**Product:** a manual quarter-turn ball valve with threaded ends and a lever, for 1 inch pipe.

**Who needs it and why**
- Pipe fitters and plant maintenance crews, who shut off water, air, oil and process liquids.
- The valve hangs in the pipe, indoors or out, and is often left alone for months.

**Market**
- 20,000 a year.
- A middle-priced product: cost matters, but not ahead of tightness.

**Must fit**
- Both ports: 1-11.5 NPT female to ASME B1.20.1, for pipe of 33.4 mm outside diameter.
- Some sites add a bracket: M8 screws on a 46 mm square centred on the pipe. Three corners are enough.
- Fitters must be able to screw in either pipe without loosening the valve.

**Duty**
- 69 bar (1,000 psi) cold, either port as inlet; 104 bar proof test.
- -20 to 150 °C, with allowable pressure falling as temperature rises.
- At least 20 mm clear passage when open; tight when shut, at low and full pressure.

**Operation**
- Lever along the pipe is open, across it is shut; clockwise shuts. Solid stops at both ends.
- It stays where it is left.
- No more than 150 N at the middle of the grip.
- Withstands a 250 N shove there, at either stop or against a seized valve, without damage.
- At least 35 mm of finger room between grip and pipe.

**Safety and service**
- Pressure must not drive out any moving part, even with the lever and its fastenings removed.
- A weeping spindle can be cured with the valve still in the pipe.
- Permanent rating marking, at least 15 × 20 mm.

**Size and mass**
- Length over the ports: 95 mm at most.
- Lever reach from its pivot: 140 mm at most.
- Height above the pipe axis: 75 mm at most; depth below it: 40 mm at most.
- Mass: 1.1 kg at most.

**Design reasoning**

## What the pressure and the hand ask for

The valve has to hold 69 bar in use and 104 bar at its proof test. Heights and lengths below are from the ball's centre.

- **Thrust on the shut ball:** 6.9 MPa × π/4 × 25² = 3.4 kN, at the seat lip's mean diameter.
- **Thrust on the cap at test:** 10.4 MPa × π/4 × 42.2² = 14.5 kN.
- **Thrust on a 12 mm stem at test:** 10.4 MPa × π/4 × 12² = 1.2 kN.
- **A 250 N shove:** at mid-grip, 93 mm from the stem, it makes 23 N m.

Wet sites and process liquids call for stainless steel and PTFE throughout the flow path.

## Getting a 36 mm ball into a 1 inch valve

| Choice | Alternative | Why it loses |
|---|---|---|
| Body and screwed cap | One-piece body, ball loaded through the port | The port bore is 29.8 mm. At this ball-to-bore ratio (36/22), the passage would be 18 mm, under the 20 asked. |
| 22 mm bore | Full 26 mm bore | The ball grows to 26 × 36/22 = 42.5 mm, too large for the 42.4 mm cap opening; body and mass grow with it. |
| Ball floating between seats | Ball on fixed bearings | 3.4 kN can go into one seat; fixed bearings add pieces. |
| Stem loaded from inside | Stem loaded from outside | The outside fastening alone would hold 1.2 kN. |
| Stop post cast with the body | 8 mm pin in the stem boss | The shove bends the pin at 1,400 N × 12.5 mm / 50 mm³ = 350 MPa. |

The body is 86 mm over the ports with the cap fitted. The ball's slot lies square to its bore. When the valve is shut, slot and stem blade lie along the pipe, so pressure can slide the ball into the downstream seat.

## Seats that must also seal at low pressure

Solid seats would make the ball's load depend on very close depths. I use a springing PTFE seat with 15% glass instead. Its 42° lip touches the ball, its narrow heel stands on the pocket floor, and a 0.4 mm relief lies behind the lip. The cap springs each seat by 0.4 mm, giving an estimated 2 kN.

At 69 bar the lip carries 3.4 kN over about 196 mm², or 17 MPa. PTFE will creep at that. I estimate 0.2 mm of set and a 0.115 mm tolerance loss, which together stay under 0.4 mm.

Two rim notches let line pressure past the upstream seat. A 3 mm vent joins the open valve's chamber to its bore.

## A cap that knows when it is home

The M44 × 1.5 cap tightens on a 45° metal cone, so machined depths set the squeeze on seats and seal. At 200 N m the clamp force is about 200/(0.2 × 0.044) = 23 kN. The cone's projected area is 181 mm², so it bears about 125 MPa, against 205 MPa yield. A 0.5 mm gap remains under the cap's head and shows that the stop is met inside.

If the body seal leaked into the thread, the 3 mm collar wall would see 10.4 × 44/(2 × 3) = 76 MPa at test.

Cap and body each have six flats, 44.5 mm across. The fitter holds the flats nearest the pipe being tightened; thread locker adds to the cap's hold.

## Stem, packing and their adjustment

The stem's 17.2 mm collar sits below a ledge with a 12.2 mm hole. Two PTFE seals lie above the ledge, under a compression ring and a thin M12 × 1 nut. At 8 N m the nut pushes with about 8/(0.2 × 0.012) = 3.3 kN, or 24 MPa on the seals, well above test pressure.

A bent tab locks the nut. The nut lock can descend 1.2 mm before it reaches the foot of the stem's flats; that is the wear allowance. Disc springs would follow wear by themselves, but add pieces and height.

With friction of 0.08, the two new seats take about 2 × 0.08 × 2 kN/cos 42° × 16 mm = 7 N m. Under the nut's 3.3 kN, the bearing and the top seal's face add 0.08 × 3.3 kN × (7.3 + 7.5) mm = 4 N m, and the seals' grip on the stem about 1 N m: an estimated 12 N m in all.

## Lever and stops

The lever's 24 mm wide pad meets two faces of one post, each 12 mm from the stem. That gives 90° between stops. Play at the keyed faces lets the ball lag by about 2.4°. The shut bore's rounded edge is about 7° from the lip's contact line, so this is harmless.

The lever rises 18.5 mm to clear the hand. A flat lever would leave only 24 mm above the pipe.

On the shut stop, the pad pushes the post with 23 N m / 16.6 mm = 1.4 kN. Spread over the full 17 mm root, 7.5 mm thick, that is 1,400 × 12.5/(17 × 7.5²/6) = 110 MPa. The load sits to one side, so the peak is higher. A 6 mm plate and post would begin to yield locally near 200 N at the grip, short of the 250 N asked; at 7.5 mm, yielding should start near 200 N × (7.5/6)² = 310 N, which a test must confirm. An 8 mm fillet backs the post where the boss lies behind it.

## Pieces and processes at 20,000 a year

| Piece | Material | Process and what it asks |
|---|---|---|
| Body | Cast 316 | Investment cast, turned, milled, drilled, passivated; blended boss, thread run-outs |
| Cap | Cast 316 | Investment cast, turned, passivated; flats cast, relief under the head |
| Ball | 316 | Turned, milled, ground, polished; rounded bore edges |
| Stem | Strain-hardened 316 bar | Turned, milled, tumbled, passivated; flats end above the seals |
| Seats (2) | Glass-filled PTFE | Turned from tube, notches milled |
| Stem bearing | Glass-filled PTFE | Turned; plain ring |
| Stem seals (2), body seal | PTFE | Turned; plain rings |
| Compression ring | 316 | Turned from tube |
| Nut lock, tag | 304 sheet | Stamped and tumbled; lock tab bent at assembly, tag laser-marked |
| Handle | 304 strip, 4 mm | Stamped, bent, tumbled; bend radius over one thickness |
| Grip | PVC | Moulded on the handle |

A solid block around the body, 75 × 63 × 80 mm, would weigh 3 kg, so casting wins. Two stem nuts, a toothed washer and a blind rivet are bought.

## Assembly from the cap side

1. Lay the first seat in the body.
2. Pass the stem and its bearing through the cap opening, tilt them upright and lift them through the ledge.
3. Add seals, compression ring, nut lock and lower nut; bend a tab.
4. Fit lever, washer and upper nut, then turn to shut.
5. Slide the ball on to the blade; add the second seat and the body seal.
6. Screw in the cap with thread locker. Test, then rivet on the tag.

## Check against the brief

| Target | Verdict |
|---|---|
| NPT ports | Met: 17.5 mm thread depth at both ends, for the standard's 16.8 mm of hand-tight and wrench engagement |
| Bracket | Met: three 8.5 mm holes on the 46 mm square; a bracket on the plate's front must leave the fourth corner free for the tag and its rivet |
| Pipes fitted without loosening the valve | To be tested |
| 69 bar, 104 bar proof, tight both ways | To be tested |
| -20 to 150 °C | To be tested; seat creep and the PVC grip are the doubts, and the allowable pressure when hot has still to be worked out |
| 20 mm passage | Met: 22 mm, or 20.8 mm with the ball lagging by 2.4° |
| Lever directions, solid stops | Met: 90° travel |
| Stays where left | To be tested; friction alone holds it |
| 150 N at the grip | To be tested, also after months at rest, when friction is higher; 12 N m / 0.093 m = 129 N with new seats |
| 250 N shove without damage | Missed: the handle's keyed hole would bruise, see below; the stop post is to be tested |
| 35 mm finger room | Met: 42 mm |
| Moving parts retained | Met: stem collar 5 mm wider than its hole; the lower nut stays on when the lever comes off, and holds the compression ring |
| Spindle cured in the pipe | Met: nut reached from above once the lever is off, 1.2 mm of take-up |
| Marking 15 × 20 mm | Met: the tag's 17 × 24 mm underside is laser-marked over 15 × 20 mm with 1 NPT, CF8M, 69 bar (1,000 psi) cold, less when hot, 150 °C at most |
| Length 95 mm | Met: 86 mm |
| Reach 140 mm | Met: 124.2 mm with grip |
| 75 mm above, 40 mm below | Met: 65.2 and 34 mm |
| 1.1 kg | Met: 1.01 kg |
| Middle price | Not costed |

The trade-offs I accept, except the first, which must be cured before release, and the stem's tilt, which is still open; the model still lacks the strain-hardened handle:

- Against a seized ball, 250 N would bruise the handle's keyed hole: the 4 mm strip bears on short flats. The handle must be made of strain-hardened 304 strip, its grade worked out from the pressure on those flats; it bends less readily, so the crank has to be tried in it.
- The compression ring enters its bore by only 2 mm.
- The stem has an estimated 0.3 mm to spare as it tilts in; this must be worked out at the worst tolerances and tried in a cast body before release.
- The rivet head passes the collar by 1 mm.

design.py (build123d, millimetres) builds the pieces and their assembly, and ends with product, the parts list, where each made piece names the folder of its shop programs. Its other words: bodies: what moves as one, the first standing still; joins: how the copies of a body hold; joints: a tree, each at 0 in the pose drawn; holds_by: the pair that keeps a setting, or hand, or load; flexible: thin and springy; stops: copies that meet at the end of a range; order: each copy with the way it comes from, and how far; show: about six seconds of the product at work; stands: false if it is held, hung or bolted down; mounted: what a wall, door or bench holds; set: formed after fitting; yearly: how many are made in a year; spec: the ratings, loads, sizes and flows of such a product; turn: leaves its place by turning; lead: screwed in along its way.

FILE: design.py
import math

from build123d import *


# Lengths along the pipe and heights are measured from the ball's centre.
END = 43
FLATS = 44.5
FLAT_COUNT = 6

# Ports: 1-11.5 NPT female to ASME B1.20.1. Root (NPT_D) and crest (NPT_BORE) are sizes at the face, and both taper 1:16.
NPT_D, NPT_BORE, NPT_PITCH, NPT_TAPER, NPT_MOUTH = 33.15, 29.8, 25.4 / 11.5, 1 / 16, 35
NPT_LENGTH, NPT_RUN, NPT_DEPTH, THROAT_DEPTH = 17.5, 18.5, 22, 24.5  # depths of thread, run-out, relief and throat

# Body
BARREL_D, BARREL_EDGE, FLAT_LENGTH, FLAT_RUNOUT = 47.5, 2, 20, 3
COLLAR_D, COLLAR_END, COLLAR_EDGE = 50, 32, 1
PLATE_W, PLATE_H, PLATE_T, PLATE_R = 63, 62, 7.5, 9
HOLE_PITCH, HOLE_D = 46, 8.5
SPOT_D = 15.5  # flat seats behind the upper holes, for M8 nuts to ISO 4032 and washers to ISO 7092
POST_W, POST_TOP, POST_R, POST_FOOT, POST_BLEND = 8, 49, 1.5, 26, 30
POST_ROOT = 8  # fillet behind the post
BOSS_D, BOSS_BLEND, ROOT_R = 30, 5, 1
CHAMBER_D, SEAT_BACK, SHOULDER, STOP_CONE = 37, 16, 17.5, 1.5
CAP_THREAD, CAP_MINOR, CAP_PITCH, THREAD_END = 44, 42.4, 1.5, 20
RECESS_D, LEDGE_HOLE, LEDGE, LEDGE_T = 17.5, 12.2, 24, 2
PACKING_D = 18

# Cap
CAP_GAP, CAP_D, CAP_FACE, CAP_EDGE = 0.5, 47.5, 44, 1.3
NECK_D, NECK_W, NOSE_D, NOSE_L = 41.8, 3, 42, 1.8

# Ball, seats and seals
BALL_D, BORE, BORE_EDGE, SLOT_W, SLOT_FLOOR, VENT_D = 36, 22, 0.5, 6.3, 14, 3
SEAT_D, SEAT_BORE, SEAT_T, SEAT_EDGE, RIM_BORE = 36.9, 22.2, 5.5, 0.8, 31
SEAT_PRELOAD = 0.4  # along the pipe, each seat: the cap bends the lip so far back into its relief
LIP_D, LIP_ANGLE, GROOVE_IN, GROOVE_OUT = 27.8, 42, 25.5, 26.1
RELIEF_D, RELIEF, NOTCH_R, NOTCH = 34, 0.4, 3, 0.6
BODY_SEAL_D, BODY_SEAL_BORE, BODY_SEAL_T = 42.2, 40.3, 1.2
BEARING_T, SEAL_T, SEAL_COUNT = 2, 1.5, 2
SEAL_SQUEEZE, BODY_SEAL_SQUEEZE = 0.04, 0.3  # free thickness less fitted thickness

# Stem and what it carries
STEM_D, STEM_PITCH, STEM_FLATS, STEM_TOP, STEM_TIP, STEM_LEAD = 12, 1, 8, 57, 1.5, 2
STEM_COLLAR, COLLAR_FOOT, FLATS_FOOT = 17.2, 18.5, 35.5
BLADE_W, BLADE_FOOT, BLADE_EDGE = 6, 14.3, 2
PLAY, EDGE = 0.1, 0.3
RING_D, RING_BORE = PACKING_D - 2 * PLAY, STEM_D + 2 * PLAY
NUT_AF, NUT_H, NUT_EDGE = 17, 4, 1.2
WASHER_D, WASHER_T = 20.5, 1
WASHER_BORE, TOOTH_ROOT, TOOTH_GAP, TEETH = 13, 16.5, 1.6, 10
LOCK_T, LOCK_D, TAB_W, TAB_H, TAB_R, TAB_ANGLE = 0.8, 16.5, 7, 3.8, 0.6, 100

# Handle and grip
HANDLE_Z, HANDLE_T, HANDLE_W, REACH = 41.5, 4, 18, 123
PAD_L, PAD_W, PAD_R, TIP_R = 36, 24, 1.4, 2
CRANK_X, CRANK_RISE, CRANK_ANGLE, CRANK_R = 20.5, 18.5, 30, 5
GRIP_START, GRIP_WALL, GRIP_R = 61, 1.2, 1.8  # vinyl, moulded on rather than dipped

# Tag and rivet
TAG_T, TAG_EAR, TAG_DROP, TAG_L, TAG_R = 1.2, 13, 11, 24.5, 1.2
TAG_W, TAG_HOLE, RIVET_HOLE = 24, 6.6, 6.5
RIVET_D, RIVET_HEAD, RIVET_DOME, MANDREL_D = 6.4, 13, 2, 3.9
BULB_D, BULB_L, MANDREL_BREAK = 9, 5, 1

NPT_ROOT = NPT_D - NPT_TAPER * NPT_RUN  # the thread is drawn plain, at the major diameter of its small end
NPT_FOOT = NPT_BORE - NPT_TAPER * NPT_DEPTH
STOP = PAD_W / 2  # from the stem to both stop faces of the post
PLATE_FRONT = STOP + PLATE_T
BOSS_TOP = PLATE_H / 2
CAP_HEAD = COLLAR_END + CAP_GAP
SEAT_FREE = SEAT_BACK + SEAT_PRELOAD  # from the ball's centre to the back of a free seat
SEAL_Z = LEDGE + LEDGE_T
RING_Z = SEAL_Z + SEAL_COUNT * SEAL_T
LOCK_Z = HANDLE_Z - NUT_H - LOCK_T
CRANK_END = CRANK_X + CRANK_RISE / math.tan(math.radians(CRANK_ANGLE))
RIVET_AT = (-HOLE_PITCH / 2, -HOLE_PITCH / 2)
HOLES_AT = [(y * HOLE_PITCH / 2, z * HOLE_PITCH / 2) for y, z in ((-1, 1), (1, 1), (1, -1))]
AXIS_Z = HOLE_PITCH / 2 + TAG_DROP
BOTTOM = (Align.CENTER, Align.CENTER, Align.MIN)


def port_profile():
    """(radius, distance from the ball's centre) of a port: thread, relief and throat."""
    return [(NPT_MOUTH / 2, END), (NPT_ROOT / 2, END - (NPT_MOUTH - NPT_ROOT) / 2), (NPT_ROOT / 2, END - NPT_LENGTH),
            (NPT_D / 2, END - NPT_LENGTH), (NPT_D / 2, END - NPT_DEPTH), (NPT_FOOT / 2, END - NPT_DEPTH),
            (BORE / 2, END - THROAT_DEPTH), (BORE / 2, SEAT_BACK)]


def turned(profile):
    """A closed (radius, z) profile revolved about Z."""
    with BuildPart() as part:
        with BuildSketch(Plane.XZ):
            with BuildLine():
                Polyline(*profile, close=True)
            make_face()
        revolve(axis=Axis.Z)
    return part.part


def ring(outside, bore, height, edge=0):
    with BuildPart() as part:
        with BuildSketch():
            Circle(outside / 2)
            Circle(bore / 2, mode=Mode.SUBTRACT)
        extrude(amount=height)
        if edge:
            chamfer(part.edges().filter_by(GeomType.CIRCLE), edge)
    return part.part


def keyed_hole():
    """The flat-sided hole that fits the stem."""
    with BuildSketch() as hole:
        Circle(STEM_D / 2 + PLAY)
        Rectangle(2 * STEM_D, STEM_FLATS + 2 * PLAY, mode=Mode.INTERSECT)
    return hole.sketch


def bent_strip(middle, radius, thickness, width):
    """Strip bent along the (x, z) points of its middle plane, with that inside radius."""
    with BuildPart() as strip:
        with BuildLine(Plane.XZ) as path:
            FilletPolyline(*middle, radius=radius + thickness / 2)
        with BuildSketch(Plane(path.line @ 0, x_dir=(0, 1, 0), z_dir=path.line % 0)):
            Rectangle(width, thickness)
        sweep(path=path.line)
    return strip.part


def post_fillet(centre, radius, align):
    """What lies between a square corner and its fillet about (x, z), from the post's inner face outward."""
    with BuildPart() as corner:
        with BuildSketch(Plane.XZ.offset(STOP)):
            with Locations(centre):
                Rectangle(radius, radius, align=align)
                Circle(radius, mode=Mode.SUBTRACT)
        extrude(amount=PLATE_W / 2)
    return corner.part


def body_outside():
    """The body's cast shape, about the X axis."""
    half_w, half_h = PLATE_W / 2, PLATE_H / 2
    with BuildPart() as body:
        # Bracket plate with the stop post
        with BuildSketch(Plane.YZ.offset(-PLATE_FRONT)) as plate:
            Polygon((-half_w, -half_h), (half_w, -half_h), (half_w, half_h), (-STOP, half_h), (-STOP, POST_TOP),
                    (-STOP - POST_W, POST_TOP), (-half_w, POST_FOOT), align=None)
            fillet([v for v in plate.vertices() if v.X == half_w or v.Y == -half_h], PLATE_R)
            fillet([v for v in plate.vertices() if v.Y == POST_FOOT], POST_BLEND)
            fillet([v for v in plate.vertices() if v.Y == POST_TOP], POST_R)
        extrude(amount=PLATE_T)
        # Stem boss, blended into the plate
        with BuildSketch():
            Circle(BOSS_D / 2)
            Rectangle(PLATE_FRONT, BOSS_D, align=(Align.MAX, Align.CENTER))
        extrude(amount=BOSS_TOP)
        fillet([e for e in body.edges().filter_by(Axis.Z) if (round(e.center().X), round(abs(e.center().Y))) == (-STOP, BOSS_D / 2)], BOSS_BLEND)
        # The post's top is rounded, and a fillet on the boss backs it where the shut lever bends it
        over_boss = extrude(body.faces().filter_by(Plane.XY).sort_by(SortBy.AREA)[-1], amount=POST_ROOT, mode=Mode.PRIVATE)
        add(post_fillet((POST_ROOT - STOP, BOSS_TOP + POST_ROOT), POST_ROOT, Align.MAX) & over_boss)
        add(post_fillet((-STOP - POST_R, POST_TOP - POST_R), POST_R, Align.MIN), mode=Mode.SUBTRACT)
        # Barrel
        with BuildSketch(Plane.YZ.offset(-STOP)):
            Circle(BARREL_D / 2)
        extrude(amount=STOP + END)
        fillet([e for e in body.faces().sort_by(SortBy.AREA)[-1].edges() if e.center().X < END / 2], ROOT_R)
        chamfer(body.faces().sort_by(Axis.X)[-1].edges(), BARREL_EDGE)
        # Collar
        with BuildSketch(Plane.YZ.offset(-PLATE_FRONT)):
            Circle(COLLAR_D / 2)
        extrude(amount=PLATE_FRONT - COLLAR_END)
        fillet(body.edges(Select.LAST).filter_by(GeomType.CIRCLE).sort_by(Axis.X)[-1], ROOT_R)
        chamfer(body.faces().sort_by(Axis.X)[0].edges(), COLLAR_EDGE)
        # Spanner flats
        with BuildSketch(Plane.YZ.offset(END)):
            Circle(BARREL_D)
            RegularPolygon(FLATS / 2, FLAT_COUNT, major_radius=False, mode=Mode.SUBTRACT)
        extrude(amount=-FLAT_LENGTH, mode=Mode.SUBTRACT)
        with Locations(Plane.YZ.offset(END - FLAT_LENGTH)):
            Cone(BARREL_D / 2, BARREL_D / 2 - FLAT_RUNOUT, FLAT_RUNOUT, align=BOTTOM)
    return body.part


def chamber_profile():
    """(radius, x) of the ball's chamber, from its floor over the cap's stop to the shoulder of the body seal."""
    return [(CHAMBER_D / 2, SEAT_BACK), (CHAMBER_D / 2, STOP_CONE - SHOULDER), (CHAMBER_D / 2 + STOP_CONE, -SHOULDER), (CAP_MINOR / 2, -SHOULDER)]


def make_body():
    thread = [(CAP_MINOR / 2, -THREAD_END), (CAP_THREAD / 2, -THREAD_END), (CAP_THREAD / 2, EDGE - COLLAR_END), (CAP_THREAD / 2 + EDGE, -COLLAR_END)]
    with BuildPart() as body:
        add(body_outside())
        add(turned([(0, END), *port_profile(), *chamber_profile(), *thread, (0, -COLLAR_END)]), rotation=(0, 90, 0), mode=Mode.SUBTRACT)
        # Stem bore: a recess from inside and one from outside, with the ledge between them
        Cylinder(RECESS_D / 2, LEDGE, align=BOTTOM, mode=Mode.SUBTRACT)
        with Locations((0, 0, BOSS_TOP)):
            CounterBoreHole(LEDGE_HOLE / 2, PACKING_D / 2, BOSS_TOP - SEAL_Z, depth=BOSS_TOP - LEDGE)
            CounterSinkHole(PACKING_D / 2, PACKING_D / 2 + EDGE, depth=BOSS_TOP - SEAL_Z, counter_sink_angle=90)
        with BuildSketch(Plane.YZ.offset(-PLATE_FRONT)):
            with Locations(*HOLES_AT):
                Circle(HOLE_D / 2)
            with Locations(RIVET_AT):
                Circle(RIVET_HOLE / 2)
        extrude(amount=PLATE_T, mode=Mode.SUBTRACT)
        with BuildSketch(Plane.YZ.offset(-STOP)):
            with Locations(*HOLES_AT[:2]):
                Circle(SPOT_D / 2)
        extrude(amount=BOSS_BLEND, mode=Mode.SUBTRACT)
    return body.part


def cap_spigot():
    """(radius, distance from the ball's centre) of the cap's spigot, from the seat to the head."""
    seal_face, stop_r = SHOULDER + BODY_SEAL_T, CHAMBER_D / 2 + STOP_CONE
    lead = (CAP_THREAD - NOSE_D) / 2
    return [(stop_r - (SHOULDER - SEAT_BACK), SEAT_BACK), (stop_r, SHOULDER), (stop_r, seal_face), (NOSE_D / 2, seal_face),
            (NOSE_D / 2, seal_face + NOSE_L), (CAP_THREAD / 2, seal_face + NOSE_L + lead), (CAP_THREAD / 2, CAP_HEAD - NECK_W),
            (NECK_D / 2, CAP_HEAD - NECK_W), (NECK_D / 2, CAP_HEAD)]


def cap_head():
    """The cap's cast head with its spanner flats, about the Z axis."""
    with BuildPart() as head:
        with BuildSketch(Plane.XY.offset(CAP_HEAD)):
            RegularPolygon(FLATS / 2, FLAT_COUNT, major_radius=False)
        extrude(amount=END - CAP_HEAD)
        add(turned([(0, CAP_HEAD), (CAP_FACE / 2, CAP_HEAD), (CAP_D / 2, CAP_HEAD + (CAP_D - CAP_FACE) / 2),
                    (CAP_D / 2, END - CAP_EDGE), (CAP_FACE / 2, END), (0, END)]), mode=Mode.INTERSECT)
    return head.part


def make_cap():
    with BuildPart() as cap:
        add(cap_head())
        add(turned([(0, SEAT_BACK), *cap_spigot(), (0, CAP_HEAD)]))
        add(turned([(0, END), *port_profile(), (0, SEAT_BACK)]), mode=Mode.SUBTRACT)
    return cap.part


def make_ball():
    """Bore along Z, slot toward -X and square to the bore, so that the shut ball floats into the downstream seat."""
    with BuildPart() as ball:
        with BuildSketch(Plane.XZ) as section:
            Circle(BALL_D / 2)
            with Locations((BORE / 2, 0)):
                Rectangle(BALL_D, BALL_D, align=(Align.MIN, Align.CENTER), mode=Mode.INTERSECT)
            fillet(section.vertices().group_by(Axis.X)[0], BORE_EDGE)
        revolve(axis=Axis.Z)
        with Locations((-SLOT_FLOOR, 0, 0)):
            Box(BALL_D, BALL_D, SLOT_W, align=(Align.MAX, Align.CENTER, Align.CENTER), mode=Mode.SUBTRACT)
        # The vent in the slot's floor joins the chamber of the open valve to the line
        Cylinder(VENT_D / 2, BALL_D, rotation=(0, -90, 0), align=BOTTOM, mode=Mode.SUBTRACT)
    return ball.part


def on_lip(d):
    """(radius, height above the free seat's back) on the lip's cone, which is tangent to the ball."""
    angle = math.radians(LIP_ANGLE)
    return d / 2, SEAT_FREE - (BALL_D - d * math.sin(angle)) / 2 / math.cos(angle)


def seat_face():
    """(radius, height) from the rim, which stays clear of the ball and its slot, over the grooved lip to the bore."""
    return [(RIM_BORE / 2, SEAT_T), (RIM_BORE / 2, on_lip(LIP_D)[1]), on_lip(LIP_D), on_lip(GROOVE_OUT),
            (GROOVE_OUT / 2, on_lip(GROOVE_IN)[1]), on_lip(GROOVE_IN), on_lip(SEAT_BORE)]


def make_seat():
    """A spring, drawn free: with its lip on the ball, its heel stands SEAT_PRELOAD into the face behind it.
    Fitted, it dishes and presses the ball with 2 kN; at full pressure its back lies flat."""
    with BuildPart() as seat:
        add(turned([(SEAT_BORE / 2, RELIEF), (RELIEF_D / 2, 0), (SEAT_D / 2 - SEAT_EDGE, 0), (SEAT_D / 2, SEAT_EDGE),
                    (SEAT_D / 2, SEAT_T), *seat_face()]))
        # Notches let line pressure past the rim of the upstream seat
        with PolarLocations(SEAT_D / 2 - NOTCH + NOTCH_R, 2):
            Cylinder(NOTCH_R, SEAT_T, align=BOTTOM, mode=Mode.SUBTRACT)
    return seat.part


def make_body_seal():
    return ring(BODY_SEAL_D, BODY_SEAL_BORE, BODY_SEAL_T + BODY_SEAL_SQUEEZE)


def make_stem_bearing():
    return ring(RECESS_D - PLAY, STEM_D + PLAY, BEARING_T)


def make_stem_seal():
    return ring(PACKING_D, STEM_D, SEAL_T + SEAL_SQUEEZE)


def make_compression_ring():
    return ring(RING_D, RING_BORE, LOCK_Z - RING_Z, EDGE)


def stem_profile():
    """(radius, height) of the stem, from its tip to its blade."""
    return [(STEM_D / 2 - STEM_TIP, STEM_TOP), (STEM_D / 2, STEM_TOP - STEM_LEAD), (STEM_D / 2, LEDGE - BEARING_T),
            (STEM_COLLAR / 2, LEDGE - BEARING_T), (STEM_COLLAR / 2, BLADE_FOOT + BLADE_EDGE), (STEM_COLLAR / 2 - BLADE_EDGE, BLADE_FOOT)]


def make_stem():
    with BuildPart() as stem:
        add(turned([(0, STEM_TOP), *stem_profile(), (0, BLADE_FOOT)]))
        with BuildSketch(Plane.XY.offset(FLATS_FOOT)):
            Circle(STEM_COLLAR)
            Rectangle(STEM_COLLAR, STEM_FLATS, mode=Mode.SUBTRACT)
        extrude(amount=STEM_TOP - FLATS_FOOT, mode=Mode.SUBTRACT)
        with BuildSketch(Plane.XY.offset(BLADE_FOOT)):
            Circle(2 * STEM_COLLAR)
            Rectangle(BLADE_W, 2 * STEM_COLLAR, mode=Mode.SUBTRACT)
        extrude(amount=COLLAR_FOOT - BLADE_FOOT, mode=Mode.SUBTRACT)
    return stem.part


def tab_path():
    """Middle plane of the nut lock's bent tab, whose tip leans on a flat of the nut."""
    angle = math.radians(TAB_ANGLE)
    corner = NUT_AF / 2 + LOCK_T / 2 * math.sin(angle) - TAB_H * math.cos(angle)
    return [(0, LOCK_T / 2), (corner, LOCK_T / 2), (corner + TAB_H * math.cos(angle), LOCK_T / 2 + TAB_H * math.sin(angle))]


def tab_length():
    path, angle, radius = tab_path(), math.radians(TAB_ANGLE), TAB_R + LOCK_T / 2
    return path[1][0] + TAB_H + radius * (angle - 2 * math.tan(angle / 2))


def make_nut_lock(bent=True):
    with BuildPart() as lock:
        with BuildSketch():
            Circle(LOCK_D / 2)
            Rectangle(tab_length(), TAB_W, align=(Align.MIN, Align.CENTER))
            if not bent:
                Rectangle(TAB_W, tab_length(), align=(Align.CENTER, Align.MAX))
        extrude(amount=LOCK_T)
        if bent:
            add(bent_strip(tab_path(), TAB_R, LOCK_T, TAB_W), rotation=(0, 0, -90))
        extrude(keyed_hole(), amount=LOCK_T, mode=Mode.SUBTRACT)
    return lock.part


def make_handle():
    with BuildPart() as handle:
        with BuildSketch() as plan:
            Rectangle(PAD_L, PAD_W)
            Rectangle(REACH, HANDLE_W, align=(Align.MIN, Align.CENTER))
            fillet([v for v in plan.vertices() if v.X < REACH], PAD_R)
            fillet([v for v in plan.vertices() if v.X == REACH], TIP_R)
            add(keyed_hole(), mode=Mode.SUBTRACT)
        extrude(amount=CRANK_RISE + HANDLE_T)
        low, high = HANDLE_T / 2, HANDLE_T / 2 + CRANK_RISE
        add(bent_strip([(-PAD_L, low), (CRANK_X, low), (CRANK_END, high), (REACH + 1, high)], CRANK_R, HANDLE_T, 2 * PAD_W), mode=Mode.INTERSECT)
    return handle.part


def grip_outside():
    with BuildPart() as grip:
        with BuildSketch(Plane.XY.offset(CRANK_RISE - GRIP_WALL)) as plan:
            with Locations((GRIP_START, 0)):
                Rectangle(REACH + GRIP_WALL - GRIP_START, HANDLE_W + 2 * GRIP_WALL, align=(Align.MIN, Align.CENTER))
            fillet(plan.vertices().group_by(Axis.X)[-1], TIP_R + GRIP_WALL)
        extrude(amount=HANDLE_T + 2 * GRIP_WALL)
        fillet([e for e in grip.edges().filter_by(Plane.XY) if e.center().X > GRIP_START + 1], GRIP_R)
    return grip.part


def make_grip():
    with BuildPart() as grip:
        add(grip_outside())
        add(make_handle(), mode=Mode.SUBTRACT)
    return grip.part


def tag_label():
    """The wide part of the tag, which reaches under the barrel."""
    with BuildSketch() as label:
        with Locations((PLATE_T, -TAG_EAR / 2)):
            Rectangle(TAG_L - PLATE_T, TAG_W, align=Align.MIN)
        fillet([v for v in label.vertices() if v.X > PLATE_T or v.Y > 0], TAG_R)
    return label.sketch


def make_tag():
    """Origin: the rivet's axis on the plate's front face."""
    floor = TAG_T / 2 - TAG_DROP
    with BuildPart() as tag:
        with BuildSketch(Plane.YZ):
            Circle(TAG_EAR / 2)
        extrude(amount=-TAG_T)
        add(bent_strip([(-TAG_T / 2, 0), (-TAG_T / 2, floor), (PLATE_T, floor)], TAG_R, TAG_T, TAG_EAR))
        with BuildSketch(Plane.XY.offset(-TAG_DROP)):
            add(tag_label())
        extrude(amount=TAG_T)
        with BuildSketch(Plane.YZ):
            Circle(TAG_HOLE / 2)
        extrude(amount=-TAG_T, mode=Mode.SUBTRACT)
    return tag.part


def make_stem_nut():
    with BuildPart() as nut:
        with BuildSketch():
            RegularPolygon(NUT_AF / 2, 6, major_radius=False)
        extrude(amount=NUT_H)
        add(turned([(STEM_D / 2, 0), (NUT_AF / 2 - EDGE, 0), (NUT_AF / 2 + 2, NUT_EDGE), (NUT_AF / 2 + 2, NUT_H - NUT_EDGE),
                    (NUT_AF / 2 - EDGE, NUT_H), (STEM_D / 2, NUT_H)]), mode=Mode.INTERSECT)
    return nut.part


def make_lock_washer():
    with BuildPart() as washer:
        with BuildSketch():
            Circle(WASHER_D / 2)
            Circle(WASHER_BORE / 2, mode=Mode.SUBTRACT)
            with PolarLocations(0, TEETH):
                Rectangle(TOOTH_ROOT / 2, TOOTH_GAP, align=(Align.MIN, Align.CENTER), mode=Mode.SUBTRACT)
        extrude(amount=WASHER_T)
    return washer.part

def make_rivet():
    """A blind rivet as set, its head on z = 0."""
    grip = TAG_T + PLATE_T
    with BuildPart() as rivet:
        with BuildSketch(Plane.XZ):
            with BuildLine():
                Polyline((MANDREL_D / 2, RIVET_DOME), (MANDREL_D / 2, -MANDREL_BREAK), (0, -MANDREL_BREAK), (0, -grip - BULB_L),
                         (RIVET_D / 2, -grip - BULB_L), (BULB_D / 2, -grip - BULB_L / 3), (BULB_D / 2, -grip),
                         (RIVET_D / 2, -grip), (RIVET_D / 2, 0), (RIVET_HEAD / 2, 0))
                TangentArc((MANDREL_D / 2, RIVET_DOME), (RIVET_HEAD / 2, 0), tangent=(1, 0))
            make_face()
        revolve(axis=Axis.Z)
    return rivet.part


if __name__ == "__main__":
    centre = Location((0, 0, AXIS_Z))
    to_cap, to_port = Rot(0, -90, 0), Rot(0, 90, 0)
    seat, seal, nut = make_seat(), make_stem_seal(), make_stem_nut()
    assembly = Compound(children=[
        centre * make_body(),  # Body-1
        centre * to_cap * make_cap(),  # Cap-1
        centre * to_port * make_ball(),  # Ball-1
        centre * Pos(SEAT_FREE, 0, 0) * to_cap * seat,  # Seat-1
        centre * Pos(-SEAT_FREE, 0, 0) * to_port * seat,  # Seat-2
        centre * Pos(BODY_SEAL_SQUEEZE / 2 - SHOULDER, 0, 0) * to_cap * make_body_seal(),  # Body seal-1
        centre * make_stem(),  # Stem-1
        centre * Pos(0, 0, LEDGE - BEARING_T) * make_stem_bearing(),  # Stem bearing-1
        *[centre * Pos(0, 0, SEAL_Z + k * SEAL_T - SEAL_SQUEEZE / 2) * seal for k in range(SEAL_COUNT)],  # Stem seal
        centre * Pos(0, 0, RING_Z) * make_compression_ring(),  # Compression ring-1
        centre * Pos(0, 0, LOCK_Z) * make_nut_lock(),  # Nut lock-1
        centre * Pos(0, 0, HANDLE_Z - NUT_H) * nut,  # Stem nut-1
        centre * Pos(0, 0, HANDLE_Z) * make_handle(),  # Handle-1
        centre * Pos(0, 0, HANDLE_Z) * make_grip(),  # Grip-1
        centre * Pos(0, 0, HANDLE_Z + HANDLE_T) * make_lock_washer(),  # Lock washer-1
        centre * Pos(0, 0, HANDLE_Z + HANDLE_T + WASHER_T) * nut,  # Stem nut-2
        centre * Pos(-PLATE_FRONT, *RIVET_AT) * make_tag(),  # Tag-1
        centre * Pos(-PLATE_FRONT - TAG_T, *RIVET_AT) * to_cap * make_rivet(),  # Rivet-1
    ])

STAINLESS, SHEET, WHITE = "stainless steel 316", "stainless steel 304", "white plastic"
UP, CAP_SIDE, RATED_BAR = [0, 0, 1], [-1, 0, 0], 69
CENTRE, CAP_PORT, BODY_PORT = [0, 0, AXIS_Z], [3 - END, 0, AXIS_Z], [END - 3, 0, AXIS_Z]
product = {
    "name": "Two-piece ball valve, 1 inch NPT, with lever",
    "yearly": 20000,
    "pieces": {
        # Body and cap are CF8M, the casting grade of 316
        "Body": {"folder": "body", "material": STAINLESS, "finish": "stainless steel",
                 "threads": [{"male": False, "d": CAP_THREAD, "pitch": CAP_PITCH, "from": [-COLLAR_END, 0, 0], "to": [-THREAD_END, 0, 0]}]},
        "Cap": {"folder": "cap", "material": STAINLESS, "finish": "stainless steel",
                "threads": [{"male": True, "d": CAP_THREAD, "pitch": CAP_PITCH, "from": [0, 0, SHOULDER + BODY_SEAL_T + NOSE_L], "to": [0, 0, CAP_HEAD - NECK_W]}]},
        "Ball": {"folder": "ball", "material": STAINLESS, "finish": "polished stainless steel"},
        # Seats and stem bearing are PTFE filled with 15% glass
        "Seat": {"folder": "seat", "material": "PTFE", "finish": WHITE},
        "Stem bearing": {"folder": "stem_bearing", "material": "PTFE", "finish": WHITE},
        # The thin, limp body seal is drawn free; the cap squeezes it by a fifth, and it then fills its groove
        "Body seal": {"folder": "body_seal", "material": "PTFE", "finish": WHITE, "flexible": True},
        # The stem is strain-hardened 316 bar, ASTM A276 condition B, 690 MPa yield; annealed bar is too weak
        "Stem": {"folder": "stem", "material": STAINLESS, "finish": "stainless steel",
                 "threads": [{"male": True, "d": STEM_D, "pitch": STEM_PITCH, "from": [0, 0, STEM_TOP], "to": [0, 0, FLATS_FOOT]}]},
        # The stem seals fill their gland size for size, behind gaps of 0.1; the lower nut loads them at 8 N m, and takes up their wear
        "Stem seal": {"folder": "stem_seal", "material": "PTFE", "finish": WHITE},
        "Compression ring": {"folder": "compression_ring", "material": STAINLESS, "finish": "stainless steel"},
        "Nut lock": {"folder": "nut_lock", "material": SHEET, "finish": "stainless steel", "set": True},
        "Handle": {"folder": "handle", "material": SHEET, "finish": "stainless steel"},
        "Grip": {"folder": "grip", "material": "PVC", "finish": "blue plastic"},
        # The tag's underside is laser-marked with size, alloy and rating
        "Tag": {"folder": "tag", "material": SHEET, "finish": "stainless steel"},
        "Stem nut": {"bought": "thin hexagon panel nut M12x1, 17 across flats, 4 high, A2 stainless", "material": SHEET, "finish": "stainless steel",
                     "threads": [{"male": False, "d": STEM_D, "pitch": STEM_PITCH, "from": [0, 0, 0], "to": [0, 0, NUT_H]}]},
        # The washer's teeth are twisted, and drawn pressed flat
        "Lock washer": {"bought": "internal-tooth lock washer DIN 6797 J, 13 x 20.5 x 1, A2 stainless", "material": SHEET, "finish": "stainless steel"},
        "Rivet": {"bought": "blind rivet 6.4 x 15, dome head, grip 6 to 9, A2 stainless", "material": SHEET, "finish": "stainless steel", "set": True},
    },
    # The ball floats on the blade, and the compression ring turns by friction alone
    "bodies": {"valve": ["Body-1"],
               "lever": ["Ball-1", "Stem-1", "Compression ring-1", "Nut lock-1", "Stem nut-1", "Handle-1", "Grip-1", "Lock washer-1", "Stem nut-2"]},
    "joins": [["Grip-1", "Handle-1", "overmould"],
              ["Cap-1", "Body-1", "glue"],  # anaerobic thread locker; the thread, at 200 N m, carries the load
              ["Rivet-1", "Body-1", "stake"], ["Rivet-1", "Tag-1", "stake"]],  # its mandrel bulbs the rivet's tail
    "joints": [{"name": "turn", "type": "hinge", "on": "valve", "moves": "lever", "at": CENTRE, "axis": [0, 0, -1], "range": [0, 90],
                "holds_by": ["Stem seal-1", "Stem-1"]}],  # the friction of both seals, the bearing and the seats
    "stops": [{"joint": "turn", "at": angle, "between": ["Handle-1", "Body-1"]} for angle in (0, 90)],
    "order": [
        {"put": ["Body-1"]},
        {"put": ["Seat-1"], "from": CAP_SIDE, "travel": 55},
        {"group": "stem", "steps": [{"put": ["Stem-1"]}, {"put": ["Stem bearing-1"], "from": UP, "travel": 40}]},
        # The stem goes in lying down, through the cap opening, and is tilted upright as it rises through the ledge
        {"put": ["@stem"], "path": [[0, 0, -32], [-50, 0, 0]]},
        *[{"put": [copy], "from": UP, "travel": 40} for copy in ("Stem seal-1", "Stem seal-2", "Compression ring-1", "Nut lock-1")],
        {"put": ["Stem nut-1"], "from": UP, "travel": 25, "lead": STEM_PITCH, "at": CENTRE},
        # The grip is moulded on the handle, not slid on
        {"group": "lever", "steps": [{"put": ["Handle-1"]}, {"put": ["Grip-1"], "from": [1, 0, 0], "travel": 70}]},
        *[{"put": [copy], "from": UP, "travel": 30} for copy in ("@lever", "Lock washer-1")],
        {"put": ["Stem nut-2"], "from": UP, "travel": 15, "lead": STEM_PITCH, "at": CENTRE},
        # The ball goes in with the lever at shut, when blade and slot lie along the pipe
        *[{"put": [copy], "from": CAP_SIDE, "travel": 55} for copy in ("Ball-1", "Seat-2", "Body seal-1")],
        {"put": ["Cap-1"], "from": CAP_SIDE, "travel": 20, "lead": CAP_PITCH, "at": CENTRE},
        *[{"put": [copy], "from": CAP_SIDE, "travel": 55} for copy in ("Tag-1", "Rivet-1")],  # the riveter's long nose reaches past cap and collar
    ],
    "show": [{"move": {"turn": 90}, "seconds": 2.5}, {"move": {"turn": 90}, "seconds": 1}, {"move": {"turn": 0}, "seconds": 2.5}],
    "stands": False, "mounted": ["Body-1"],  # a pipe in each port carries the valve, by body and cap
    "spec": {"size": [END + REACH + GRIP_WALL, PLATE_W, None], "grams": 1010, "mates": [["Body-1", "1 NPT"], ["Cap-1", "1 NPT"]],
             "loads": [{"in": "Body-1", "bar": RATED_BAR}, {"joint": "turn", "newton_metres": 10}, {"joint": "turn", "newtons": 250}],
             "flows": [{"of": "water", "bar": RATED_BAR, "in": inlet, "out": outlet, "open": {"turn": 0}, "shut": {"turn": 90}, "bore": 20}
                       for inlet, outlet in ((CAP_PORT, BODY_PORT), (BODY_PORT, CAP_PORT))]},
}
